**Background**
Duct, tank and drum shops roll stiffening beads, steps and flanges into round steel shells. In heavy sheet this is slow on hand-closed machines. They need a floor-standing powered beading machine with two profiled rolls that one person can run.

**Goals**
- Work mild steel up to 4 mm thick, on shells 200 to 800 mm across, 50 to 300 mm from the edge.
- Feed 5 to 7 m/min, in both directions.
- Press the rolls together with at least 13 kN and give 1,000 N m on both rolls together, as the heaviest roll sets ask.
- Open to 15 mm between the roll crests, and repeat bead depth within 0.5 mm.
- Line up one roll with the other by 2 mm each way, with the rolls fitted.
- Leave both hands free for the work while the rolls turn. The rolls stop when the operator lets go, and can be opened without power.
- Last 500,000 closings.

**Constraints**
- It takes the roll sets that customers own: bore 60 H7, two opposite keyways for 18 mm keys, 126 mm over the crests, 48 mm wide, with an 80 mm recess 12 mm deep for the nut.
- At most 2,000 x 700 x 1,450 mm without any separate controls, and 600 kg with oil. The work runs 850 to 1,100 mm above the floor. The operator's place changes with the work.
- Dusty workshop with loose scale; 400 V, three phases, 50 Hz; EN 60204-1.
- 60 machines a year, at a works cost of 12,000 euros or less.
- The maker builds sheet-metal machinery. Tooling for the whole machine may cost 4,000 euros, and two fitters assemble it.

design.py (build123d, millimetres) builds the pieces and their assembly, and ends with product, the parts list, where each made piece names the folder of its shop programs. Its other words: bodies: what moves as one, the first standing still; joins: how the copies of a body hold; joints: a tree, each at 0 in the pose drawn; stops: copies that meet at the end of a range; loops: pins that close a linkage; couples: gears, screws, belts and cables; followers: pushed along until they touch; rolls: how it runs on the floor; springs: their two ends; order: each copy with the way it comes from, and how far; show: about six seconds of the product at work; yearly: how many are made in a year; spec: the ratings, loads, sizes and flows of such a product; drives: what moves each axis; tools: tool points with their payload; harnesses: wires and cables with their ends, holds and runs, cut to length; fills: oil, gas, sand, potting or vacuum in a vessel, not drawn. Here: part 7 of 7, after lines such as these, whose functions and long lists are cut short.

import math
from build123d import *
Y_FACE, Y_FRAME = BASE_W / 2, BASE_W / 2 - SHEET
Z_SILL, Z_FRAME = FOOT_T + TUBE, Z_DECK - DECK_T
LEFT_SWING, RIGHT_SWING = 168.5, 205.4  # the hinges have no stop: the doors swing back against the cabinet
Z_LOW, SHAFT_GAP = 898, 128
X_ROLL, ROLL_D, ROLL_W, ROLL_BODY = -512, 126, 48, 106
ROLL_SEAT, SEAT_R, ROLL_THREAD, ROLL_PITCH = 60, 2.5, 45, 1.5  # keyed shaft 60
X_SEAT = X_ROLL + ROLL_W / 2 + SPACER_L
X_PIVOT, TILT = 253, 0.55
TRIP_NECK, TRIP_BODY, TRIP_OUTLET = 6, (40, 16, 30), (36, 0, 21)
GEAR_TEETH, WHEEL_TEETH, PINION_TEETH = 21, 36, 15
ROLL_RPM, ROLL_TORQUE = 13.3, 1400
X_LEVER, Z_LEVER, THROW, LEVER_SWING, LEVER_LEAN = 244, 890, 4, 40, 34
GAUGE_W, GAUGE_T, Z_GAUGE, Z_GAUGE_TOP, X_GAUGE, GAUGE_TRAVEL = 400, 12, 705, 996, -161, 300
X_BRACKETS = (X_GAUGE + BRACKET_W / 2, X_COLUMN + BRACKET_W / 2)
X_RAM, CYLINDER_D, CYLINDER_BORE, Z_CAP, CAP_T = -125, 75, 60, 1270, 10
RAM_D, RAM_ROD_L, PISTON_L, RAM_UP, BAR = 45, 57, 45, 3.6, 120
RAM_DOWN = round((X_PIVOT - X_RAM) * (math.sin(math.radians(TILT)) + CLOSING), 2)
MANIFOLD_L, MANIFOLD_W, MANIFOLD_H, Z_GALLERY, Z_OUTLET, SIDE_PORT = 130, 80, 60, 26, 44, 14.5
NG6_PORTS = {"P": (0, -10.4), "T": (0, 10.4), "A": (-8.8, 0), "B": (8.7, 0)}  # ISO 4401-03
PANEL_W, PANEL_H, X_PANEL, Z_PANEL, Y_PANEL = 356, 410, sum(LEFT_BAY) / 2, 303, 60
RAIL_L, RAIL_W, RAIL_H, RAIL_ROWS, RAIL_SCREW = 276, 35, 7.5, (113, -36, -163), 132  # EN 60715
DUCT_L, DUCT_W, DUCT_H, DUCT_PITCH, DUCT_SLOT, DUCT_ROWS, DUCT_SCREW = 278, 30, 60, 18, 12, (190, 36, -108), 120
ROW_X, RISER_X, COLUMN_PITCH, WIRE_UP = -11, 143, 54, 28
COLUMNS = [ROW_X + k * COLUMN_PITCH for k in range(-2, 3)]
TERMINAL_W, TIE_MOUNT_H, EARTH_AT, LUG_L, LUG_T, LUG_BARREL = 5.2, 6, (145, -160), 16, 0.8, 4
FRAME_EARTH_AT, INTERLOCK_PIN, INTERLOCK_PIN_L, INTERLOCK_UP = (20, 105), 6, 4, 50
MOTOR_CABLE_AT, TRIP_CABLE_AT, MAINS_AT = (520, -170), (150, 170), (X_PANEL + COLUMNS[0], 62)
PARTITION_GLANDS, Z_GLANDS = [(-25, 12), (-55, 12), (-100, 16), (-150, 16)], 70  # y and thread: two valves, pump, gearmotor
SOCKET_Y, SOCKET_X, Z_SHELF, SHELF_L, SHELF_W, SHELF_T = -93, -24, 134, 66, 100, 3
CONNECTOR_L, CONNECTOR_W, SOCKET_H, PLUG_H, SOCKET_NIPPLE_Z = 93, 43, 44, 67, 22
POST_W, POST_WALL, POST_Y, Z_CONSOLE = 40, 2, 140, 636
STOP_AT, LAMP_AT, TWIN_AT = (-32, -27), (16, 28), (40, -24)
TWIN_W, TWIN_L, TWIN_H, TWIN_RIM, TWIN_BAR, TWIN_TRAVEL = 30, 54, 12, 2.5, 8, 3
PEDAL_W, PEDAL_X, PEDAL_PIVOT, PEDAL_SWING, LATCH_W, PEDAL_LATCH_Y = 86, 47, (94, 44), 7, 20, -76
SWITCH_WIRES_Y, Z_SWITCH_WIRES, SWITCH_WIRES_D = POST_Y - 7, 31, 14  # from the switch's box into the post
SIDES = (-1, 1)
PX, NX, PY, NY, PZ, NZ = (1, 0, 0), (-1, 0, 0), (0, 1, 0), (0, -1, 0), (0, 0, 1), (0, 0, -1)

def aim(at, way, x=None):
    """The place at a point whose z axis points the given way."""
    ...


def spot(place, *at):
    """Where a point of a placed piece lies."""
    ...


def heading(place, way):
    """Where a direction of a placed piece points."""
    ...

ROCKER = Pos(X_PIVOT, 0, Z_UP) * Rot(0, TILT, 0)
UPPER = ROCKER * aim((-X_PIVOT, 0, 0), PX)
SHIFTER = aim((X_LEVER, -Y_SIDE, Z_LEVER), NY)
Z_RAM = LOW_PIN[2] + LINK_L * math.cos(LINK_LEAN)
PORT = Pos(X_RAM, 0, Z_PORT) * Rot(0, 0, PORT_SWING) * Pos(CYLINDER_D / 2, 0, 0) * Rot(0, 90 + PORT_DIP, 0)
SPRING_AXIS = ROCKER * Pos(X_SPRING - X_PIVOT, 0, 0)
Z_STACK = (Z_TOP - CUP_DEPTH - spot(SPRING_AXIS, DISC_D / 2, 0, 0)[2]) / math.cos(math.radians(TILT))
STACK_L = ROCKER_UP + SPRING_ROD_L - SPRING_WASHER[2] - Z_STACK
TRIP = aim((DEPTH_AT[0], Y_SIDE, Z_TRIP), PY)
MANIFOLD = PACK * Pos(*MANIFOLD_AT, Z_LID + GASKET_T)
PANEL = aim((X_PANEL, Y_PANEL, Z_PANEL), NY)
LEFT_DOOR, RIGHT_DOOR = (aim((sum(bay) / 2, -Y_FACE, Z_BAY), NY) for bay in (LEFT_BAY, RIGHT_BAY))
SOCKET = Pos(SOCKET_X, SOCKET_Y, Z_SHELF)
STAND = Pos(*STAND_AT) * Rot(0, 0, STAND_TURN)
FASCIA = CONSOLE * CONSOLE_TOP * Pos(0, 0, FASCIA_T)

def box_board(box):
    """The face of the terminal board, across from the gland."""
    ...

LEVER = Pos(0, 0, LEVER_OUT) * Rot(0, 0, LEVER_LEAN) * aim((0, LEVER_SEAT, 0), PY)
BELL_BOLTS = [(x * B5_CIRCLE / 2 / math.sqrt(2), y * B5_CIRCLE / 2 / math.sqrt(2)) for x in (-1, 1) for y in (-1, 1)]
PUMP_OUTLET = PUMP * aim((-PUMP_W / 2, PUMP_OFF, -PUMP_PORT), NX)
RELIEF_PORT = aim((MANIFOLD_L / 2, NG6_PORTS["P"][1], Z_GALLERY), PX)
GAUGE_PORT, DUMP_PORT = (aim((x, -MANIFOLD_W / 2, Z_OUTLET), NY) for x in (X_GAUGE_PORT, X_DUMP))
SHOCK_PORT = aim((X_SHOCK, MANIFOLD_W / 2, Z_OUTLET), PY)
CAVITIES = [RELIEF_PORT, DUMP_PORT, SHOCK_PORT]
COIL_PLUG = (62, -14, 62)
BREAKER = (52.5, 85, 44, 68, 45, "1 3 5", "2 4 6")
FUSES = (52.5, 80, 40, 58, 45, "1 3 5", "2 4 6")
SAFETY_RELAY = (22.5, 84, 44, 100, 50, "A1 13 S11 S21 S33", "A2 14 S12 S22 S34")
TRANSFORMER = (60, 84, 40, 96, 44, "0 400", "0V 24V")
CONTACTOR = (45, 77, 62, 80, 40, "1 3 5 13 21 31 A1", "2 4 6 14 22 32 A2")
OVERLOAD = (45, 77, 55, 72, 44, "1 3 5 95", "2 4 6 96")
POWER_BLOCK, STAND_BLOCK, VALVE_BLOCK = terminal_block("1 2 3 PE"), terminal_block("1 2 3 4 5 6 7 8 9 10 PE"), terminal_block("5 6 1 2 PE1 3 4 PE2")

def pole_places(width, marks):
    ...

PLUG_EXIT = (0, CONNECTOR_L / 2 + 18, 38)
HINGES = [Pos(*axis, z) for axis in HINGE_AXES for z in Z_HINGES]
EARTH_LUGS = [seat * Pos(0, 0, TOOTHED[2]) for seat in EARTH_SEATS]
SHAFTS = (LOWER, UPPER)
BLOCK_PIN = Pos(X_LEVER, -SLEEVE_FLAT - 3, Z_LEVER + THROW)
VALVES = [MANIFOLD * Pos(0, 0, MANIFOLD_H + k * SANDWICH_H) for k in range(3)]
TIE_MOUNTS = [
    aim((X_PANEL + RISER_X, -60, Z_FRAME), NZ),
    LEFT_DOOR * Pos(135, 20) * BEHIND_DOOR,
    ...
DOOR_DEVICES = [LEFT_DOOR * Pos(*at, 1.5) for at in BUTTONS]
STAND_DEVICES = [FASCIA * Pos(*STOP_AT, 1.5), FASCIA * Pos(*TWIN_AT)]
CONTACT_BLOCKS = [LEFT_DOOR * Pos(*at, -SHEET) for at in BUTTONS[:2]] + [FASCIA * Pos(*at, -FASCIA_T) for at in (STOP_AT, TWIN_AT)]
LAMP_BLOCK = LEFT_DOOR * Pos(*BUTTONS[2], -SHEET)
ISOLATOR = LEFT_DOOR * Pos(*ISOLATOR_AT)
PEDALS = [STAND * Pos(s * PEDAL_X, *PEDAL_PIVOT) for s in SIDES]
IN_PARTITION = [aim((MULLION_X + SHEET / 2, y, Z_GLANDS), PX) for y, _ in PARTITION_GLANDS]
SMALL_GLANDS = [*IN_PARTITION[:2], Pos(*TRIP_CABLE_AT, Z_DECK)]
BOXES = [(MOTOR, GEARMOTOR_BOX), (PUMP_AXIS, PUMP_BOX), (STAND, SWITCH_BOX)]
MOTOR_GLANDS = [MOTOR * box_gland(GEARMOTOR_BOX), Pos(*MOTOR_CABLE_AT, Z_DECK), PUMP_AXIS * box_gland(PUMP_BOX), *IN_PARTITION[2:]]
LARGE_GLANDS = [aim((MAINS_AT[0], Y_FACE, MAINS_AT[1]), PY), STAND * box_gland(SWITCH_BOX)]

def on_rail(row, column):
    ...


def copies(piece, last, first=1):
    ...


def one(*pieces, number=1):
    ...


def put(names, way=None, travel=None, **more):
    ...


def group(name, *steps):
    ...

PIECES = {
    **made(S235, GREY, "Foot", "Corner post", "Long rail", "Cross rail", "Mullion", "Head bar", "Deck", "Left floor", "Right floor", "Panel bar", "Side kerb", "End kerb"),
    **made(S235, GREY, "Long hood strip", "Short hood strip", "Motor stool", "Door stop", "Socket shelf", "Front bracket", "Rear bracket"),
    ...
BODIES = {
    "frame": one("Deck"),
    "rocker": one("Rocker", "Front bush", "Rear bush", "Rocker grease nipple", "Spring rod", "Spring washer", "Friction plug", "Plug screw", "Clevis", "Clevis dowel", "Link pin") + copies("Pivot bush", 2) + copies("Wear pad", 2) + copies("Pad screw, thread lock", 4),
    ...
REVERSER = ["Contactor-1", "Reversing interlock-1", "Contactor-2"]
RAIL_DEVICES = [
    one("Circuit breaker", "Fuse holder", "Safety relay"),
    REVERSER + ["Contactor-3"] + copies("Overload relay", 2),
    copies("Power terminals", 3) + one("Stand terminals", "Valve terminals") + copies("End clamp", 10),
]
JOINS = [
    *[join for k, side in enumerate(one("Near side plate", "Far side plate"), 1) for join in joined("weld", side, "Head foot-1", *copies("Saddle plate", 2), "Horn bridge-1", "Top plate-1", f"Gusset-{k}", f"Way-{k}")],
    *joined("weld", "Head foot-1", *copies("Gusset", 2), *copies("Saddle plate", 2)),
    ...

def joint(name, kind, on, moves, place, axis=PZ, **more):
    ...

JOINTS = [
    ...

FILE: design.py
    joint("start", "slide", "left door", "start button", DOOR_DEVICES[0], NZ, range=[0, 4]),
    joint("stop", "slide", "left door", "stop button", DOOR_DEVICES[1], NZ, range=[0, 4]),
    joint("forward pedal", "hinge", "frame", "right pedal", PEDALS[1], PX, range=[0, PEDAL_SWING], holds_by=["Pedal-2", "Foot switch-1"]),  # the unit's own spring holds it up
    joint("reverse pedal", "hinge", "frame", "left pedal", PEDALS[0], PX, range=[0, PEDAL_SWING], holds_by=["Pedal-1", "Foot switch-1"]),  # the unit's own spring holds it up
    joint("emergency stop", "slide", "frame", "emergency button", STAND_DEVICES[0], NZ, range=[0, 4], holds_by=["Emergency stop button-1", "Emergency stop body-1"]),
    joint("up", "slide", "frame", "up key", STAND_DEVICES[1], NZ, range=[0, TWIN_TRAVEL]),
    joint("down", "slide", "frame", "down key", STAND_DEVICES[1], NZ, range=[0, TWIN_TRAVEL]),
]

FORWARD, BACKWARD = heading(UPPER, NZ), heading(UPPER, PZ)
ROCKER_TOP, STAND_FACE, FASCIA_UP = heading(ROCKER, PZ), heading(STAND, NY), heading(FASCIA, PZ)
FASCIA_DOWN = heading(FASCIA, NZ)


def times(way, length):
    return [length * v for v in way]


def fit_lock(k):
    return [put(one("Lock body", "Lock insert", number=k), NY, 60), *[put(name, PY, 60) for name in one("Lock nut", "Lock cam", "Cam screw", number=k)]]


def fit_cartridge(name, port):
    seals = one("Cartridge O-ring", "Nose O-ring", number=CAVITIES.index(port) + 1)
    return [group(name.lower(), put(one(name)), put(seals, in_place="opened")), put(f"@{name.lower()}", heading(port, PZ), 50)]


def hang_door(name, hinge):
    """A door is lowered onto its pins while it stands open."""
    return put(name, turn={"at": spot(hinge, 0, 0, 0), "axis": PZ, "angle": 90}, path=[(0, 0, 25), (0, -150, 0)])


ORDER = [
    put(copies("Foot", 2)),
    put(copies("Long rail", 2), PZ, 60),
    put(copies("Corner post", 4), PZ, 60),
    put(copies("Cross rail", 3), PZ, 560),
    group("right floor", put("Right floor-1"), put(copies("Floor weld nut", 4), NZ, 20)),
    put(["Left floor-1", "@right floor"], PZ, 560),
    put(copies("Mullion", 2), PZ, 560),
    group("partition", put("Partition-1"), put("Frame earth stud-1", NX, 20)),
    put([*one("Left end panel", "Right end panel"), "@partition"], PZ, 560),
    *[put(bar, PZ, 560) for bar in copies("Panel bar", 2)],
    put(copies("Long rail", 4, 3), PZ, 60),
    put(copies("Cross rail", 6, 4) + copies("Head bar", 2), PZ, 60),
    put("Deck-1", PZ, 30),
    put(copies("Side kerb", 2) + copies("Short hood strip", 2), PZ, 40),
    put("End kerb-1", PX, 60),
    put(copies("Long hood strip", 2), PZ, 40),
    group("stool", put("Motor stool-1"), put(copies("Stool weld nut", 4), NZ, 60)),
    put("@stool", PZ, 80),
    put("Bearing pedestal-1", PZ, 80),
    put(one("Seal frame", "Door stop"), NY, 90),
    put("Front panel-1", NY, 70),
    put("Back panel-1", PY, 70),
    put(copies("Hinge pin", 4), NY, 90),
    put("Socket shelf-1", NX, 80),
    group("near side", put("Near side plate-1"), put("Way-1", PY, 20)),
    group("far side", put("Far side plate-1"), put("Way-2", NY, 20)),
    group(
        "head",
        put("Head foot-1"),
        put(copies("Saddle plate", 2), PZ, 40),
        put("Horn-1", PZ, 80),
        put("Horn bridge-1", PZ, 40),
        put("@near side", NY, 120),
        put("@far side", PY, 120),
        put("Top plate-1", PZ, 40),
        put(copies("Gusset", 2), NX, 300),
        put("Horn bush-1", NX, 120),
        put("Shaft seal-1", NX, 20),
        put(copies("Head dowel", 2), NZ, 20),
        put("Horn grease nipple-1", NY, 120),
        put("Lifting eye-1", PZ, 40),
    ),
    put("@head", PZ, 80),
    put(copies("Head washer", 4), PZ, 650),
    put(copies("Head bolt", 4), PZ, 680),
    group(
        "rocker",
        put("Rocker-1"),
        put("Front bush-1", FORWARD, 120),
        put("Rear bush-1", BACKWARD, 90),
        put(one("Pivot bush", "Wear pad"), NY, 30),
        put(one("Pivot bush", "Wear pad", number=2) + one("Friction plug"), PY, 30),
        put(copies("Pad screw, thread lock", 2), NY, 30),
        put(copies("Pad screw, thread lock", 4, 3), PY, 30),
    ),
    put("@rocker", BACKWARD, 500),
    put("Pivot bolt-1", NY, 200),
    put("Pivot bolt-2", PY, 200),
    put(copies("Pivot screw, thread lock", 2), PX, 40),
    put("Pivot grease nipple-1", NY, 180),
    put(["Pivot grease nipple-2", "Rocker grease nipple-1"], PY, 200),
    put("Nose plate-1", NX, 60),
    put(copies("Nose screw", 6), NX, 60),
    group("link", put("Link-1"), put(copies("Link bush", 2), NY, 30)),
    group(
        "ram",
        put("Ram-1"),
        put(["Piston seal-1", "Guide ring-1"], in_place="opened"),
        put("@link", NZ, 50),
        put("Link pin-2", NY, 60),
        put("Rod gland-1", NZ, 150),
        put("Clevis-1", times(ROCKER_TOP, -1), 50),
        put("Link pin-1", NY, 70),
        put("Clevis dowel-1", times(ROCKER_TOP, -1), 20),
    ),
    put("@ram", ROCKER_TOP, 130),
    group("cylinder", put("Cylinder tube-1"), put("Cylinder flange-1", NZ, 30), put("Cylinder cap-1", PZ, 40), put("Port nipple-1", heading(PORT, PZ), 30), put("Bleed plug-1", PZ, 20)),
    put("@cylinder", PZ, 150),
    put(copies("Flange screw", 4), PZ, 200),
    put("Spring seat-1", PZ, 200),
    put("Return spring-1", ROCKER_TOP, 200),
    put("Spring washer-1", ROCKER_TOP, 120),
    put(["Spring rod-1", "Depth knob-1"], ROCKER_TOP, 230),  # with the rocker wedged up, the rod's thread catches before its head meets the free stack
    put(one("Plug screw", "Nipple cover"), PY, 200),
    group("depth switch", put(one("Depth switch", "Depth switch plunger")), put("Depth switch nut-1", NY, 40)),
    put("@depth switch", PY, 200),
    group("pipe", put("Cylinder pipe-1"), put("Union nut-1", heading(PORT, NZ), 30), put("Union nut-2", PX, 30)),
    put("@pipe", path=[times(heading(PORT, PZ), 10), (0, 300, 0)]),
    group("hood front", put("Hood front-1"), put(copies("Rod guard", 2) + copies("Case bar", 2), PX, 20), put(one("Gear grease pipe", "Wheel grease pipe"), PX, 200), put("Bulkhead union-1", PX, 40), put("Union lock nut-1", NX, 40)),
    put("@hood front", path=[(25, 0, 0), (0, 0, 800)]),
    put(copies("Hood front screw", 6), path=[(140, 0, 0), (0, 0, 700)]),
    put("Lower shaft-1", NX, 700),
    group("sleeve", put("Thrust sleeve-1"), put("Slide block-1", NY, 20)),
    put("@sleeve", PX, 1000),
    put("Guide screw-1", PY, 220),
    put("Sleeve grease nipple-1", PY, 220),
    group("eccentric", put("Eccentric-1"), put("Friction disc spring-1", PY, 100), put("Eccentric housing-1", PY, 100), put("Circlip-1", PY, 20), put("Lever stop screw-1", NZ, 30)),
    put("@eccentric", NY, 260),
    put(copies("Housing screw", 2), NY, 230),
    put("Shift clamp screw-1", path=[(0, 0, -20), (0, -220, 0)]),
    put("Shift lever-1", heading(SHIFTER * LEVER, PZ), 300),
    group("upper shaft", put("Upper shaft-1"), put("Thrust collar-1", BACKWARD, 580)),
    put("@upper shaft", FORWARD, 900),
    *[group(f"bracket {k}", put(bracket), put(f"Rod bush-{2 * k - 1}", NX, 30), put(f"Rod bush-{2 * k}", PX, 30)) for k, bracket in enumerate(copies("Front bracket", 2) + copies("Rear bracket", 2), 1)],
    put(["@bracket 1", "@bracket 3"], NY, 240),
    put(["@bracket 2", "@bracket 4"], PY, 240),
    put(copies("Bracket screw", 6), NY, 240),
    put(copies("Bracket screw", 12, 7), PY, 240),
    put(copies("Tie mount", 8, 7), PY, 240),
    group("gauge", put("Gauge plate-1"), put(copies("Guide rod", 2), PX, 20), put(copies("Gauge screw", 2), NX, 40)),
    put("@gauge", NX, 960),
    put(copies("Rod stop", 2), path=[(5, 0, 0), (0, 0, 360)]),
    put(copies("Rod stop screw", 2), path=[(18, 0, 0), (0, 0, 360)]),
    put(one("Star knob", "Star knob cap"), NY, 200),
    put("Wheel key-1", path=[(0, 0, 12), (900, 0, 0)]),
    put("Wheel key-2", path=[(0, 0, -12), (900, 0, 0)]),
    put("Shaft gear-1", PX, 950),
    put(copies("Gear key", 2), BACKWARD, 950),
    put("Shaft gear-2", BACKWARD, 950),
    put("End washer-2", BACKWARD, 900),
    put("End bolt, thread lock-1", BACKWARD, 900),
    put("Wheel spacer-1", PX, 900),
    put("Drive wheel-1", PX, 850),
    put("End washer-1", PX, 780),
    put("Wheel bolt, thread lock-1", PX, 780),
    put(copies("Motor shim", 2), PZ, 700),
    group("gear pan", put("Gear case half-1"), put("Gear pan front-1", NX, 20), put("Gear pan end-1", PX, 20)),
    group(
        "tail bearing",
        put("Bearing plate-1"),
        put("Tail bush-1", NX, 30),
        put("Tail grease pipe-1", PY, 100),
        put("@gear pan", NX, 220),
        put(copies("Gear case screw", 12, 9), path=[(-20, 0, 0), (0, 0, 300)]),
    ),
    put("@tail bearing", path=[(260, 0, 0), (0, 0, 700)]),
    put(copies("Bearing plate washer", 4), PX, 750),
    put(copies("Bearing plate bolt", 4), PX, 780),
    put(copies("Bearing plate dowel", 2), PX, 780),
    put(copies("Gear grease nipple", 3), path=[(-20, 0, 0), (0, 200, 0)]),
    put(copies("Gear case screw", 2), NY, 180),
    put(copies("Gear case screw", 4, 3), PY, 180),
    group(
        "gearmotor",
        put(one("Gearmotor case", "Gearmotor shaft")),
        put("Gear case seal-1", NX, 120),
        put("Pinion key-1", NZ, 140),
        put("Pinion-1", NX, 100),
        put("End washer-3", NX, 20),
        put("End bolt, thread lock-2", NX, 50),
        put("Motor gland-1", NY, 80),
    ),
    put("@gearmotor", path=[(170, 0, 0), (0, 0, 700)]),
    put(copies("Motor washer", 4), PZ, 680),
    put(copies("Motor bolt", 4), PZ, 720),
    put(copies("Motor dowel", 2), PZ, 720),
    group("gear cover", put("Gear case half-2"), put("Gear cover end-1", PX, 20)),
    put("@gear cover", path=[(8, 0, 0), (0, 0, 420)]),
    put(copies("Gear case screw", 6, 5), NY, 180),
    put(copies("Gear case screw", 8, 7), PY, 180),
    put(copies("Roll key", 2), NX, 80),
    put(copies("Roll key", 4, 3), FORWARD, 80),
    put("Roll spacer-1", NX, 120),
    put("Roll spacer-2", FORWARD, 120),
    put("Groove roll-1", NX, 70),
    put("Bead roll-1", FORWARD, 70),
    put("Roll nut-1", NX, 30),
    put("Roll nut-2", FORWARD, 30),
    group(
        "tank",
        put("Tank shell-1"),
        put("Baffle-1", PZ, 200),
        put("Tank end-1", PX, 30),
        put("Tank end-2", NX, 30),
        put("Tank rim-1", PZ, 20),
        put(copies("Tank socket", 2), NY, 40),
        put(one("Level glass", "Drain plug"), NY, 40),
        put("Tank gasket-1", PZ, 20),
    ),
    group(
        "pump set",
        put(one("Pump motor case", "Pump motor shaft")),
        put("Motor gland-3", NX, 90),
        put("Coupling-1", NZ, 50),
        put("Coupling screw-1", NY, 130),
        put("Bell housing-1", NZ, 90),
        put(one("Pump body", "Pump shaft"), NZ, 50),
        put(copies("Pump screw", 4), NZ, 100),
        put("Coupling screw-2", NY, 130),
    ),
    group(
        "valve block",
        put("Manifold-1"),
        put("Gallery plug-1", PX, 20),
        *fit_cartridge("Relief valve", RELIEF_PORT),
        *fit_cartridge("Shock valve", SHOCK_PORT),
        *fit_cartridge("Dump valve", DUMP_PORT),
        put(one("Pressure gauge", "Return union"), NY, 80),
        group("filter", put("Return filter-1"), put("Filter element-1", PZ, 140), put("Filter cap-1", PZ, 30)),
        put("@filter", NY, 40),
        put(copies("Valve O-ring", 4), PZ, 20),
        put("Pilot check valve-1", PZ, 20),
        put(copies("Valve O-ring", 8, 5), PZ, 20),
        put("Throttle valve-1", PZ, 20),
        put(copies("Valve O-ring", 12, 9), PZ, 20),
        put("Solenoid valve-1", PZ, 20),
        put(copies("Valve screw", 4), PZ, 180),
    ),
    group(
        "tank lid",
        put("Tank lid-1"),
        put("Tank socket-3", PZ, 20),
        put(one("Bell gasket", "Manifold gasket", "Filter gasket"), PZ, 20),
        put(copies("Bell bolt", 4), NZ, 60),
        put("@pump set", PZ, 180),
        *[put(f"Bell nut-{k}", path=[(0, 0, 14), (3 * x, 3 * y, 0)]) for k, (x, y) in enumerate(BELL_BOLTS, 1)],
        put("@valve block", PZ, 420),
        put(copies("Manifold bolt", 3) + copies("Filter screw", 2), PZ, 300),
        put("Filler breather-1", PZ, 300),
        put("Strainer-1", PX, 140),
        put("Pump hose-1", in_place="threaded"),
    ),
    group("power pack", put("@tank"), put("@tank lid", PZ, 180), put("Lid bolt-2", path=[(0, 0, 20), (-100, 0, 0)]), put(["Lid bolt-1", *copies("Lid bolt", 8, 3)], PZ, 280)),
    put("@power pack", path=[(0, 0, 8), (0, -460, 0)]),
    put(copies("Tank bolt", 4), path=[(0, 0, 20), (0, -400, 0)]),
    put("Hose grommet-1", PZ, 760),
    put("Cylinder hose-1", in_place="threaded"),
    put(["Motor gland-2", "Small gland-3"], PZ, 760),
    *[put(gland, path=[(50, 0, 0), (0, -300, 0)]) for gland in copies("Small gland", 2) + copies("Motor gland", 5, 4)],
    *[put(lock_nut, path=[(-50, 0, 0), (0, -300, 0)]) for lock_nut in copies("Small gland nut", 2) + copies("Motor gland nut", 2)],
    *[put(name, path=[(-30, 0, 0), (0, -300, 0)]) for name in ("Earth washer-3", "Earth lug-3", "Frame earth nut-1")],
    put("Tie mount-1", path=[(0, 0, -60), (0, -260, 0)]),
    put("Large gland-1", PY, 80),
    put("Large gland nut-1", path=[(0, -250, 0), (0, 0, 30), (0, -270, 0)]),
    put(["Stand socket-1", "Tie mount-4"], NX, 560),
    put(copies("Socket screw", 2), path=[(0, 0, 18), (-600, 0, 0)]),
    put("Large gland nut-2", path=[(60, 0, 0), (0, -220, 0)]),
    group("reverser", put(REVERSER[0]), *[put(name, PX, 20) for name in REVERSER[1:]]),
    group(
        "switchgear",
        put("Mounting plate-1"),
        put("Earth bolt nut-1", PY, 20),
        put(copies("DIN rail", 3) + copies("Wire duct", 3) + one("Earth washer"), NY, 30),
        put(one("Riser duct", "Transformer"), NY, 90),
        put(copies("Switchgear lock washer", 18) + one("Earth lug"), NY, 120),
        put(copies("Switchgear screw", 18) + one("Earth bolt"), NY, 120),
        put("@reverser", NY, 120),
        put([name for row in RAIL_DEVICES for name in row if "clamp" not in name and name not in REVERSER], NY, 120),
        put(copies("End clamp", 10), NY, 120),
    ),
    put("@switchgear", path=[(0, -100, 0), (0, 0, -12), (0, -280, 0)]),
    put(copies("Mounting plate screw", 4), NY, 380),
    *[put(covers, path=[(0, -60, 0), (0, 0, -12), (0, -260, 0)]) for covers in (copies("Duct cover", 3), "Riser cover-1")],
    put("Door seal-1", NY, 60),
    put("Gearmotor box lid-1", PZ, 250),
    put(copies("Box lid screw", 4), PZ, 250),
    put("Pump box lid-1", NY, 160),
    put(copies("Box lid screw", 8, 5), NY, 160),
    group(
        "left door",
        put("Left door-1"),
        put(copies("Hinge socket", 2), NY, 20),
        put("Door earth stud-1", PY, 40),
        put("Earth washer-2", PY, 40),
        put("Earth lug-2", PY, 40),
        put("Door earth nut-1", PY, 40),
        put(copies("Legend holder", 3), NY, 30),
        put(one("Start button body", "Start button"), NY, 60),
        put(one("Stop button body", "Stop button"), NY, 60),
        put(one("Power lamp body", "Power lamp lens"), NY, 60),
        put(one("Isolator plate", "Isolator handle"), NY, 50),
        put(one("Start contact block", "Stop contact block", "Lamp block", "Isolator switch") + copies("Tie mount", 3, 2), PY, 60),
        *fit_lock(1),
    ),
    hang_door("@left door", HINGES[0]),
    group(
        "right door",
        put("Right door-1"),
        put(copies("Hinge socket", 4, 3), NY, 20),
        put("Door knob-1", NY, 30),
        put("Door knob screw-1", PY, 40),
        *fit_lock(2),
    ),
    hang_door("@right door", HINGES[2]),
    group(
        "hood",
        put("Hood-1"),
        put("Hood back-1", PX, 20),
        put("Hood handle-1", NY, 20),
        put("Hood handle-2", PY, 20),
        put(copies("Handle screw", 2), NY, 60),
        put(copies("Handle screw", 4, 3), PY, 60),
        put(copies("Handle nut", 2), path=[(0, 20, 0), (0, 0, -420)]),
        put(copies("Handle nut", 4, 3), path=[(0, -20, 0), (0, 0, -420)]),
    ),
    put("@hood", PZ, 750),
    put(copies("Hood screw", 4), NY, 80),
    put(copies("Hood screw", 8, 5), PY, 80),
    group(
        "fascia",
        put("Fascia-1"),
        put("Emergency stop disc-1", FASCIA_UP, 20),
        put(one("Emergency stop body", "Emergency stop button"), FASCIA_UP, 60),
        put(one("Twin button body") + copies("Twin button key", 2), FASCIA_UP, 90),
        put("Pilot lamp-1", FASCIA_UP, 80),
        put(one("Emergency contact block", "Twin contact block", "Pilot lamp nut"), FASCIA_DOWN, 60),
    ),
    group("console shell", put("Console shell-1"), put(copies("Fascia nut", 4), FASCIA_DOWN, 20)),
    group(
        "stand",
        put("Stand plate-1"),
        put("Stand post-1", PZ, 30),
        put("Cable hook-1", STAND_FACE, 150),
        put("Guard back-1", STAND_FACE, 120),
        put("Pedal guard-1", STAND_FACE, 110),
        put("Console floor-1", PZ, 20),
        put("@console shell", PZ, 30),
        put("Console side-1", heading(STAND, NX), 120),
        put("Console side-2", heading(STAND, PX), 120),
        put(one("Foot switch") + copies("Pedal", 2) + copies("Pedal latch", 2), STAND_FACE, 150),
        put(copies("Foot switch screw", 2), NZ, 30),
        put("Hook cap-1", STAND_FACE, 60),
        put(copies("Tie mount", 6, 5), heading(STAND, PY), 100),
        put("Large gland-2", heading(STAND, PY), 150),
        put("@fascia", FASCIA_UP, 80),
        put(copies("Fascia screw", 4), FASCIA_UP, 70),
    ),
    put("@stand", NY, 200),
    put("Stand plug-1", path=[(0, 0, 30), (-600, 0, 0)]),
    put("Socket latch-1", NX, 600),
    put("Switch box lid-1", path=[(0, 0, 5), times(heading(STAND, PX), 120), (-700, 0, 0)]),
    put(copies("Box lid screw", 12, 9), path=[(0, 0, 14), times(heading(STAND, PX), 120), (-700, 0, 0)]),
    put(copies("Door key", 2), NY, 600),
    put(copies("Key ring", 2), in_place="opened"),
    put(copies("Key tie", 2), in_place="tied"),
]

# Supplies and loads
#   Mains, 3 x 400 V and earth, 7.2 A: mains cable, terminals X1, isolator Q1 on the door, breaker Q2 (C10).
#   Control, 24 V AC, 3 A: two fuses of F1, transformer T1, the third fuse of F1. Its common is earthed; the indicator H1 on the door shows it.
#   Line contactor K3 feeds both motors, so that the safety relay cuts the rolls even if K1 or K2 is welded.
#   Gearmotor, 4.9 A, with its brake's rectifier: K3, contactor K1 (forward) or K2 (reverse), which are interlocked, overload B1, terminals X3, gearmotor cable.
#   Pump motor, 1.9 A: K3, overload B2, terminals X4, pump cable.
#   Valve coils, 1.3 A each: up and down keys S4, stand cable, terminals X2 and X5, one valve cable each.
#   Depth switch S5: its break contact lies in series with the down coil; terminals X5, depth switch cable.
#   Pedals: stand cable, terminals X2, the other contactor's break contact, coil of K1 or K2.
#   Safety relay A1: each of its two channels holds one contact of the emergency stop S3, and nothing else.
#   The first contact of the start button S1 resets it through the break contacts of K1, K2 and K3.
#   Holding circuit, behind A1's contact: both overloads, stop button S2, then S1's second contact with K3's make contact beside it.
#   It feeds K3's coil, the pedals, the keys and the stand's pilot lamp H2, so that S1 alone starts the machine again after S2 or an overload.
PHASE, CONTROL, COMMON, EARTH = "1.5 mm2 black 600 V", "0.75 mm2 red", "0.75 mm2 blue", "1.5 mm2 green-yellow"
MAINS_AMPS, MOTOR_AMPS, PUMP_AMPS, COIL_AMPS, SIGNAL_AMPS = 7.2, 4.9, 1.9, 1.3, 0.3
STAND_NETS = {"1": "STOP1", "2": "STOP2", "3": "24S", "4": "FWD", "5": "REV", "6": "DOWN", "7": "UP", "8": "0V", "9": "STOP3", "10": "STOP4", "PE": "PE"}
SWITCH_PINS = {net: f"switch.{pin}" for pin, net in STAND_NETS.items()}  # the terminals in the foot switch's box


def screw_terminals(copy, place, width, marks, only=None):
    """A row of terminals along x of a place whose z points the way the wires leave."""
    pins = {mark: spot(place, x, 0, 0) for mark, x in pole_places(width, marks).items() if not only or mark in only.split()}
    middle = [sum(p[k] for p in pins.values()) / len(pins) for k in range(3)]
    return {"on": copy, "by": "ferrule", "at": middle, "out": heading(place, PZ), "row": heading(place, PX), "pins": pins}


def in_duct(x, row):
    return spot(PANEL, x, DUCT_ROWS[row], RAIL_H + WIRE_UP)


def on_door(x, z, depth=32):
    return spot(LEFT_DOOR, x, z, -depth)


def breakout(at, along):
    return {"at": at, "along": along}


def gripped(copy, gland):
    return {"by": copy, "at": spot(gland, 0, 0, 12), "along": heading(gland, PZ)}


def tied(number, bundle):
    mount = TIE_MOUNTS[number - 1]
    return {"tie": f"Tie mount-{number}", "at": spot(mount, 0, 0, TIE_MOUNT_H + bundle / 2), "along": heading(mount, PY)}


def in_box(copy, unit, box, pitch=4):
    """The terminals in a unit's box, which the cable reaches through a gland."""
    board = unit * box_board(box)
    return {"on": copy, "by": "screw", "at": spot(board, 0, 0, 0), "out": heading(board, PZ), "row": heading(unit * box[0], PX), "pitch": pitch}


def chain(net, size, amps, *pins):
    """Wires from each pin to the next."""
    return [[net, a, b, size, amps] for a, b in zip(pins, pins[1:])]


def phases(net, amps, *ends):
    """Three wires from each end to the next; an end is its name and three marks."""
    ends = [end.split() for end in ends]
    return [wire for k in (1, 2, 3) for wire in chain(f"{net}{k}", PHASE, amps, *[f"{end[0]}.{end[k]}" for end in ends])]


def power_cores(net, amps):
    return [[f"{net}{k}", str(k), str(k), colour, amps] for k, colour in enumerate(("brown", "black", "grey"), 1)] + [["PE", "PE", "PE", "green-yellow", 0]]


# By tag: copy, row, column, device; a tag's upper terminals end in u, its lower ones in l
ON_RAILS = {
    "Q2": ("Circuit breaker-1", 0, 0, BREAKER),
    "F1": ("Fuse holder-1", 0, 1, FUSES),
    "A1": ("Safety relay-1", 0, 2, SAFETY_RELAY),
    "T1": ("Transformer-1", 0, 3, TRANSFORMER),
    "K1": ("Contactor-1", 1, 0, CONTACTOR),
    "K2": ("Contactor-2", 1, 1, CONTACTOR),
    "B1": ("Overload relay-1", 1, 2, OVERLOAD),
    "K3": ("Contactor-3", 1, 3, CONTACTOR),
    "B2": ("Overload relay-2", 1, 4, OVERLOAD),
    "X1": ("Power terminals-1", 2, 0, POWER_BLOCK),
    "X2": ("Stand terminals-1", 2, 1, STAND_BLOCK),
    "X3": ("Power terminals-2", 2, 2, POWER_BLOCK),
    "X4": ("Power terminals-3", 2, 3, POWER_BLOCK),
    "X5": ("Valve terminals-1", 2, 4, VALVE_BLOCK),
}


def terminals(tag, side, only=None):
    """The upper (side 1) or lower (-1) terminals of a rail device."""
    copy, row, column, (width, height, *_, upper, lower) = ON_RAILS[tag]
    return screw_terminals(copy, on_rail(row, column) * aim((0, side * height / 2, WIRE_UP), (0, side, 0)), width, upper if side > 0 else lower, only)


def under_terminals(tag):
    """Where a cable turns up from the floor of the bay to its terminals."""
    return (X_PANEL + COLUMNS[ON_RAILS[tag][2]], Y_PANEL - RAIL_H - WIRE_UP - 12, Z_SILL + 22)


WIRED = "Mounting plate screw-1"
VALVE_PLUGS = [VALVES[2] * aim((s * COIL_PLUG[0], COIL_PLUG[1] - 16, COIL_PLUG[2]), NY) for s in SIDES]
OVER_FLOOR = [(-62, -160, 66), (-104, -210, 47), (-142, -270, 43), (-181, -340, 43)]
FIRST_TURN = [spot(STAND, *p) for p in ((95, 305, 30), (10, 275, 35), (-44, 218, 52), (-52, 150, 74), (-32, 98, 84), (18, 92, 90), (46, 130, 96))]
SECOND_TURN = [spot(STAND, *p) for p in ((-58, 142, 116), (-46, 94, 138), (5, 80, 148), (55, 98, 148), (58, 150, 136))]
TO_SWITCH = [spot(STAND, *p) for p in ((-48, 190, 118), (-40, 240, 96), (10, 268, 70), (50, 250, 42))]
STAND_CORES = [[net, pin, pin, "green-yellow" if net == "PE" else "black", COIL_AMPS] for pin, net in STAND_NETS.items()]
CONSOLE_FLOOR = STAND * Pos(0, POST_Y, Z_CONSOLE)


def block_terminals(copy, place, marks, side=-1):
    """The terminals of a 22 mm device's block."""
    return screw_terminals(copy, place * aim((0, 21 * side, -30), (0, side, 0)), 27, marks)


def earth_end(copy, number):
    lug = EARTH_LUGS[number - 1]
    return {"on": copy, "drawn": f"Earth lug-{number}", "by": "ring M6", "at": spot(lug, 0, LUG_L, LUG_BARREL / 2), "out": heading(lug, PY), "row": heading(lug, PZ)}


def valve_cable(k, title, net, marks, lengths, *way):
    plug, gland = VALVE_PLUGS[k - 1], IN_PARTITION[k - 1]
    y = PARTITION_GLANDS[k - 1][0]
    cores = [[name, pin, mark, colour, amps] for name, pin, mark, colour, amps in zip((net, "0V", "PE"), ("1", "2", "PE"), marks.split(), ("brown", "blue", "green-yellow"), (COIL_AMPS, COIL_AMPS, 0))]
    return {
        "name": f"{title} valve cable",
        "after": WIRED,
        "ends": {"coil": {"on": "Solenoid valve-1", "by": "screw", "at": spot(plug, 0, 0, 0), "out": NY, "pitch": 2.5}, "X5": terminals("X5", -1, marks)},
        "holds": {"wall": gripped(f"Small gland-{k}", gland)},
        "runs": [["coil", lengths[0], *way, (515, y, 120), "wall", lengths[1], (370, y, Z_GLANDS - 8), "X5"]],
        "cables": [{"kind": "3x0.75 cable", "d": 5.7, "from": "coil", "to": "X5", "cores": cores}],
    }


def duct_node(row, column):
    return f"d{row}{column}"


# A device's upper terminals drop into the duct of its row, its lower ones into the next
PANEL_ENDS = {f"{tag}{'lu'[side > 0]}": (terminals(tag, side), row + (side < 0), column) for tag, (_, row, column, _) in ON_RAILS.items() for side in SIDES if row < 2 or side > 0}
PANEL_ENDS |= {name: (terminals("X5", 1, marks), 2, 4) for name, marks in (("X5u", "1 2 PE1 3 4 PE2"), ("X5s", "5 6"))}  # X5s: those of the depth switch
DUCT_NODES, DROP, TO_RISER = [(1, 2, 3), range(5), range(5)], 30, (102, 48, 48)

PANEL_HARNESS = {
    "name": "Panel",
    "after": WIRED,
    "ends": {
        **{name: end for name, (end, _, _) in PANEL_ENDS.items()},
        "Q1u": screw_terminals("Isolator switch-1", ISOLATOR * aim((0, 32, -40), PY), 42, "1 3 5"),
        "Q1l": screw_terminals("Isolator switch-1", ISOLATOR * aim((0, -32, -40), NY), 42, "2 4 6"),
        "S1": block_terminals("Start contact block-1", CONTACT_BLOCKS[0], "13 14 23 24"),
        "S2": block_terminals("Stop contact block-1", CONTACT_BLOCKS[1], "1 2"),
        "H1": block_terminals("Lamp block-1", LAMP_BLOCK, "X1 X2"),
        "plate": earth_end("Earth bolt-1", 1),
        "door": earth_end("Door earth stud-1", 2),
        "frame": earth_end("Frame earth stud-1", 3),
    },
    "holds": {
        **{duct_node(row, column): breakout(in_duct(COLUMNS[column], row), PX) for row in range(3) for column in DUCT_NODES[row]},
        **{f"r{row}": breakout(in_duct(RISER_X, row), PZ) for row in range(3)},
        "deck": tied(1, 12),
        "hinge": tied(2, 12),
        "row": tied(3, 4),
        "a": breakout(on_door(80, 80), PX),
        "b": breakout(on_door(0, 80), PX),
        "c": breakout(on_door(70, -70), PZ),
    },
    "runs": [
        {"via": ["Q2u", 82, in_duct(COLUMNS[0], 0), duct_node(0, 1)], "dressed": True},
        {"via": ["X5s", 44, in_duct(COLUMNS[4] - DUCT_PITCH, 2), duct_node(2, 4)], "dressed": True},
        *[{"via": [name, DROP, duct_node(row, column)], "dressed": True} for name, (_, row, column) in PANEL_ENDS.items() if name not in ("Q2u", "X5s")],
        *[{"via": [duct_node(row, k), COLUMN_PITCH, duct_node(row, k + 1)], "in": f"Wire duct-{row + 1}"} for row in range(3) for k in DUCT_NODES[row][:-1]],
        *[{"via": [duct_node(row, DUCT_NODES[row][-1]), TO_RISER[row], f"r{row}"], "in": f"Wire duct-{row + 1}"} for row in range(3)],
        {"via": ["r2", 144, "r1", 154, "r0"], "in": "Riser duct-1"},
        ["r2", 52, "plate"],
        ["r2", 125, (X_PANEL + RISER_X + 20, FRAME_EARTH_AT[0], 168), "frame"],
        {"via": ["r0", 115, (X_PANEL + RISER_X, 10, 528), "deck", 525, (372, -120, 470), (375, -125, 260), (368, -165, 200), (361, -210, 245), "hinge", 105, on_door(125, 65, 20), "a"], "cover": "grey spiral"},
        ["a", 65, "H1"],
        ["a", 85, "b", 49, "row", 90, "S1"],
        ["b", 65, "S2"],
        ["b", 50, "Q1u"],
        ["a", 160, "c", 100, on_door(20, -75, 40), "Q1l"],
        ["c", 55, "door"],
    ],
    "wires": [
        *phases("L", MAINS_AMPS, "X1u 1 2 3", "Q1u 1 3 5"),
        *phases("1L", MAINS_AMPS, "Q1l 2 4 6", "Q2u 1 3 5"),
        *phases("2L", MAINS_AMPS, "Q2l 2 4 6", "K3u 1 3 5"),
        *phases("3L", MOTOR_AMPS, "K2l 6 4 2", "K1l 2 4 6", "B1u 1 3 5"),
        *phases("M", MOTOR_AMPS, "B1l 2 4 6", "X3u 1 2 3"),
        *phases("4L", MOTOR_AMPS, "B2u 1 3 5", "K3l 2 4 6", "K2u 1 3 5", "K1u 1 3 5"),
        *phases("P", PUMP_AMPS, "B2l 2 4 6", "X4u 1 2 3"),
        *chain("2L1", PHASE, 0.4, "K3u.1", "F1u.1"),
        *chain("2L2", PHASE, 0.4, "K3u.3", "F1u.3"),
        *chain("5L1", PHASE, 0.4, "F1l.2", "T1u.0"),
        *chain("5L2", PHASE, 0.4, "F1l.4", "T1u.400"),
        *chain("PE", EARTH, 0, "frame.1", "X1u.PE", "plate.1", "door.1"),
        *chain("24F", CONTROL, 3, "T1l.24V", "F1u.5"),
        *chain("24V", CONTROL, 3, "A1u.13", "F1l.6", "A1u.A1", "H1.X1"),
        *chain("0V", COMMON, 2, "H1.X2", "A1l.A2", "T1l.0V", "K3l.A2", "K2l.A2", "K1l.A2", "X5u.2", "X2u.8", "X5u.4"),
        *chain("HOLD1", CONTROL, 2, "A1l.14", "B1u.95"),
        *chain("HOLD2", CONTROL, 2, "B1l.96", "B2u.95"),
        *chain("HOLD3", CONTROL, 2, "B2l.96", "S2.1"),
        *chain("HOLD4", CONTROL, 2, "S2.2", "S1.23", "K3u.13"),
        *chain("24S", CONTROL, 2, "S1.24", "K3u.A1", "K3l.14", "X2u.3"),
        *chain("0V>PE", EARTH, 0, "X5u.4", "X4u.PE"),
        *[[net, a, b, CONTROL, SIGNAL_AMPS] for net, a, b in (
            ("STOP1", "A1u.S11", "X2u.1"), ("STOP2", "X2u.2", "A1l.S12"), ("STOP3", "A1u.S21", "X2u.9"), ("STOP4", "X2u.10", "A1l.S22"),
            ("START1", "A1u.S33", "S1.13"), ("START2", "S1.14", "K3u.31"), ("START3", "K3l.32", "K2u.31"), ("START4", "K2l.32", "K1u.31"), ("START5", "K1l.32", "A1l.S34"),
            ("FWD", "X2u.4", "K2u.21"), ("K1", "K2l.22", "K1u.A1"), ("REV", "X2u.5", "K1u.21"), ("K2", "K1l.22", "K2u.A1"),
        )],
        *chain("DOWN", CONTROL, COIL_AMPS, "X2u.6", "X5s.5"),
        *chain("LOWER", CONTROL, COIL_AMPS, "X5s.6", "X5u.1"),
        *chain("UP", CONTROL, COIL_AMPS, "X2u.7", "X5u.3"),
    ],
}

HARNESSES = [
    PANEL_HARNESS,
    {
        "name": "Mains cable",
        "after": WIRED,
        "ends": {"mains": {"by": "open", "at": (MAINS_AT[0], Y_FACE + 50, MAINS_AT[1]), "out": NY}, "X1": terminals("X1", -1)},
        "holds": {"gland": gripped("Large gland-1", LARGE_GLANDS[0])},
        "runs": [["mains", 38, "gland", 259, (MAINS_AT[0], 90, Z_SILL + 12), "X1"]],
        "cables": [{"kind": "4x1.5 rubber cable", "d": 10.2, "from": "mains", "to": "X1", "cores": power_cores("L", MAINS_AMPS)}],
    },
    {
        "name": "Gearmotor cable",
        "after": WIRED,
        "ends": {"motor": in_box("Gearmotor case-1", *BOXES[0]), "X3": terminals("X3", -1)},
        "holds": {"box": gripped("Motor gland-1", MOTOR_GLANDS[0]), "deck": gripped("Motor gland-2", MOTOR_GLANDS[1]), "wall": gripped("Motor gland-5", IN_PARTITION[3])},
        "runs": [["motor", 112, "box", 555, (830, -160, 850), (600, -170, 680), "deck", 555, (525, -155, 130), "wall", 420, (280, -135, Z_GLANDS - 15), under_terminals("X3"), "X3"]],
        "cables": [{"kind": "4x1.5 cable", "d": 8, "from": "motor", "to": "X3", "cores": power_cores("M", MOTOR_AMPS)}],
    },
    {
        "name": "Pump cable",
        "after": WIRED,
        "ends": {"motor": in_box("Pump motor case-1", *BOXES[1]), "X4": terminals("X4", -1)},
        "holds": {"box": gripped("Motor gland-3", MOTOR_GLANDS[2]), "wall": gripped("Motor gland-4", IN_PARTITION[2])},
        "runs": [["motor", 82, "box", 590, (600, -105, 330), (530, -100, 250), (520, -100, 120), "wall", 335, (310, -90, Z_GLANDS - 12), under_terminals("X4"), "X4"]],
        "cables": [{"kind": "4x1.5 cable", "d": 8, "from": "motor", "to": "X4", "cores": power_cores("P", PUMP_AMPS)}],
    },
    valve_cable(1, "Up", "UP", "3 4 PE2", (520, 180), (600, -42, 445), (520, -25, 380)),
    valve_cable(2, "Down", "LOWER", "1 2 PE1", (660, 215), (715, -62, 448), (590, -65, 440), (520, -55, 380)),
    {
        "name": "Depth switch cable",
        "after": WIRED,
        "ends": {"S5": {"on": "Depth switch-1", "by": "screw", "at": spot(TRIP, *TRIP_OUTLET), "out": PX, "pitch": 2.5}, "X5": terminals("X5", -1, "5 6")},
        "holds": {"bracket": tied(7, 5.7), "column": tied(8, 5.7), "deck": gripped("Small gland-3", SMALL_GLANDS[2])},
        "runs": [["S5", 170, (X_BRACKETS[1], 112, 1040), "bracket", 210, "column", 225, "deck", 740, (190, 160, 300), (280, 130, 75), under_terminals("X5"), "X5"]],
        "cables": [{"kind": "2x0.75 cable", "d": 5.7, "from": "S5", "to": "X5", "cores": [["DOWN", "11", "5", "brown", COIL_AMPS], ["LOWER", "12", "6", "black", COIL_AMPS]]}],
    },

    {
        "name": "Socket tail",
        "after": WIRED,
        "ends": {"socket": {"on": "Stand socket-1", "by": "screw", "at": spot(SOCKET, -14, 0, SOCKET_NIPPLE_Z), "out": PX, "pitch": 1.2}, "X2": terminals("X2", -1)},
        "runs": [{"via": ["socket", 340, (25, SOCKET_Y, Z_SHELF + SOCKET_NIPPLE_Z), (110, -85, 120), (160, -30, 65), "X2"], "cover": "sleeve"}],
        "wires": [[net, f"socket.{pin}", f"X2.{pin}", "0.75 mm2 green-yellow" if net == "PE" else COMMON if net == "0V" else CONTROL, COIL_AMPS] for pin, net in STAND_NETS.items()],
    },
    {
        "name": "Stand cable",
        "after": "Stand plug-1",
        "ends": {
            "plug": {"on": "Stand socket-1", "drawn": "Stand plug-1", "by": f"heavy-duty {len(STAND_NETS)}", "at": spot(SOCKET, *PLUG_EXIT[:2], SOCKET_H + PLUG_EXIT[2]), "out": PY},
            "switch": in_box("Foot switch-1", *BOXES[2], 3.4),
        },
        "holds": {"cabinet": tied(4, 10.2), "post": tied(5, 10.2), "coil": tied(6, 10.2), "gland": gripped("Large gland-2", LARGE_GLANDS[1])},
        "runs": [["plug", 230, (SOCKET_X, 25, 165), "cabinet", 925, *OVER_FLOOR, *FIRST_TURN, "post", 365, *SECOND_TURN, "coil", 275, *TO_SWITCH, "gland", 50, "switch"]],
        "cables": [{"kind": "11x0.75 grey control cable", "d": 10.2, "from": "plug", "to": "switch", "cores": STAND_CORES}],
    },
    {
        "name": "Console",
        "after": "Large gland-2",
        "ends": {
            "switch": {"on": "Foot switch-1", "by": "screw", "at": spot(STAND, POST_W / 2 + 19, SWITCH_WIRES_Y, Z_SWITCH_WIRES), "out": heading(STAND, NX), "row": heading(STAND, PY), "pitch": 2},
            "S3": block_terminals("Emergency contact block-1", CONTACT_BLOCKS[2], "11 12 21 22", 1),
            "S4": block_terminals("Twin contact block-1", CONTACT_BLOCKS[3], "13 14 24", 1),
            "H2": {"on": "Pilot lamp-1", "by": "solder", "at": spot(FASCIA, *LAMP_AT, -24), "out": FASCIA_DOWN, "pitch": 5},
        },
        "holds": {"y": breakout(spot(CONSOLE_FLOOR, 0, 0, -10), PZ)},
        "runs": [
            {"via": ["switch", 640, spot(STAND, -2, SWITCH_WIRES_Y, 60), spot(STAND, 0, POST_Y, 300), "y"], "cover": "sleeve"},
            ["y", 115, spot(CONSOLE_FLOOR, 0, 8, 12), spot(FASCIA, STOP_AT[0], 28, -36), "S3"],
            ["y", 115, spot(CONSOLE_FLOOR, 6, 6, 12), spot(FASCIA, TWIN_AT[0], 28, -40), "S4"],
            ["y", 85, spot(CONSOLE_FLOOR, 4, 16, 14), "H2"],
        ],
        "wires": [
            *[[net, SWITCH_PINS[net], f"S3.{mark}", CONTROL, SIGNAL_AMPS] for net, mark in (("STOP1", 11), ("STOP2", 12), ("STOP3", 21), ("STOP4", 22))],
            *chain("24S", CONTROL, COIL_AMPS, SWITCH_PINS["24S"], "S4.13", "H2.1"),
            *chain("DOWN", CONTROL, COIL_AMPS, SWITCH_PINS["DOWN"], "S4.14"),
            *chain("UP", CONTROL, COIL_AMPS, SWITCH_PINS["UP"], "S4.24"),
            *chain("0V", COMMON, SIGNAL_AMPS, SWITCH_PINS["0V"], "H2.2"),
        ],
    },
]

RAM_NEWTONS = round(BAR / 10 * math.pi * CYLINDER_BORE**2 / 4, -2)
ROLL_NEWTONS = 15000

product = {
    "name": "hydraulic beading and swaging machine",
    "yearly": 60,
    "pieces": PIECES,
    "bodies": BODIES,
    "joins": JOINS,
    "joints": JOINTS,
    "stops": [
        {"joint": "ram", "at": -RAM_UP, "between": ["Ram-1", "Cylinder cap-1"]},
        {"joint": "ram", "at": RAM_DOWN, "between": ["Bead roll-1", "Groove roll-1"]},
        *[{"joint": "shift lever", "at": s * LEVER_SWING, "between": ["Eccentric-1", "Lever stop screw-1"]} for s in SIDES],
        {"joint": "gauge", "at": 0, "between": ["Gauge plate-1", "Front bracket-1"]},
        {"joint": "gauge", "at": GAUGE_TRAVEL, "between": ["Rod stop-1", "Rear bracket-1"]},
        {"joint": "left door", "at": 0, "between": ["Left door-1", "Door seal-1"]},
        {"joint": "left door", "at": LEFT_SWING, "between": ["Power lamp body-1", "Door knob-1"]},
        {"joint": "right door", "at": 0, "between": ["Right door-1", "Door stop-1"]},
        {"joint": "right door", "at": RIGHT_SWING, "between": ["Right door-1", "Front panel-1"]},
    ],
    "loops": [
        {"between": ["link", "ram"], "at": (X_RAM, 0, Z_RAM), "axis": PY},
        {"between": ["slide block", "lever"], "at": spot(BLOCK_PIN, 0, 0, 0), "axis": PY},
    ],
    "couples": [
        {"follows": "upper roll", "drive": "rolls", "ratio": -1, "between": ["Shaft gear-2", "Shaft gear-1"]},
        {"follows": "pinion", "drive": "rolls", "ratio": -WHEEL_TEETH / PINION_TEETH, "between": ["Pinion-1", "Drive wheel-1"]},
    ],
    "followers": [{"joint": "depth switch", "between": ["Depth switch plunger-1", "Depth knob-1"], "toward": -1}],
    "springs": [{"copy": "Return spring-1", "from": ["frame", spot(SPRING_AXIS, 0, 0, Z_STACK)], "to": ["rocker", spot(SPRING_AXIS, 0, 0, Z_STACK + STACK_L)]}],
    "drives": [
        {"joint": "rolls", "by": ["Gearmotor case-1", "Gearmotor shaft-1"], "rated": ROLL_TORQUE, "peak": 1900, "speed": ROLL_RPM * 6, "brake": True},  # the peak is what the gearbox bears
        {"joint": "ram", "by": ["Cylinder tube-1", "Ram-1"], "rated": RAM_NEWTONS, "peak": RAM_NEWTONS, "speed": 3, "brake": True},  # its brake is the pilot check valve
        {"joint": "pump", "by": ["Pump motor case-1", "Pump motor shaft-1"], "rated": 5.1, "peak": 11, "speed": 1400 * 6, "brake": False},
    ],
    "tools": [{"on": "Groove roll-1", "at": (X_ROLL, 0, Z_LOW + ROLL_D / 2 - 10), "payload_kg": 60}],
    "fills": [{"in": "Tank shell-1", "of": "mineral oil", "litres": 12}],  # the bushes' grease and the gears' stiff, adhesive open-gear grease are not counted
    "harnesses": HARNESSES,
    "order": ORDER,
    "show": [
        {"move": {"gauge clamp": 180, "shift clamp": 180}, "seconds": 0.3},
        {"move": {"gauge": 220, "shift lever": 15}, "seconds": 1},
        {"move": {"shift lever": 0}, "seconds": 0.2},
        {"move": {"gauge clamp": 0, "shift clamp": 0, "ram": -RAM_UP}, "seconds": 0.4},
        {"move": {"down": TWIN_TRAVEL, "ram": 8, "pump": 720}, "seconds": 0.9},
        {"move": {"down": 0, "forward pedal": PEDAL_SWING}, "seconds": 0.3},
        {"move": {"rolls": 223, "pump": 2880}, "seconds": 2.8, "steady": True},
        {"move": {"forward pedal": 0, "up": TWIN_TRAVEL, "ram": -RAM_UP, "pump": 3600}, "seconds": 0.8},
    ],
    "spec": {
        "size": [None, None, Z_CAP + CAP_T],
        "grams": 530000,
        "volts": 400,
        "watts": 2950,
        "mates": [
            *[[name, f"keyed shaft {ROLL_SEAT}", spot(axis, 0, 0, X_SEAT), heading(axis, NZ)] for name, axis in zip(one("Lower shaft", "Upper shaft"), SHAFTS)],
            *[[name, f"keyed hub {ROLL_SEAT}"] for name in one("Groove roll", "Bead roll")],
            ["Manifold-1", "NG6 subplate"],
            *[["Manifold-1", "cavity 08", spot(MANIFOLD * port, 0, 0, 0), heading(MANIFOLD * port, PZ)] for port in CAVITIES],
            ["Bell housing-1", "IEC 80 B5 bell"],
        ],
        "flows": [
            {"of": "mineral oil", "bar": BAR, "in": spot(PUMP_OUTLET, 0, 0, -5), "out": spot(MANIFOLD, *NG6_PORTS["P"], MANIFOLD_H - 3), "bore": 4},
            {"of": "mineral oil", "bar": BAR, "in": spot(MANIFOLD, *NG6_PORTS["A"], MANIFOLD_H - 3), "out": (X_RAM + 22, 0, Z_CAP - 12), "bore": 4},
        ],
        "work": [{"drive": "ram", "by": "fluid", "out": "rocker", "travel": 1.95, "newtons": ROLL_NEWTONS * (X_PIVOT - X_ROLL), "rated": RAM_NEWTONS}],
        "loads": [{"on": "Groove roll-1", "newtons": ROLL_NEWTONS, "way": NZ}, {"on": "Bead roll-1", "newtons": ROLL_NEWTONS, "way": PZ}, {"joint": "rolls", "newton_metres": ROLL_TORQUE}, {"in": "Cylinder tube-1", "bar": BAR}],
    },
}
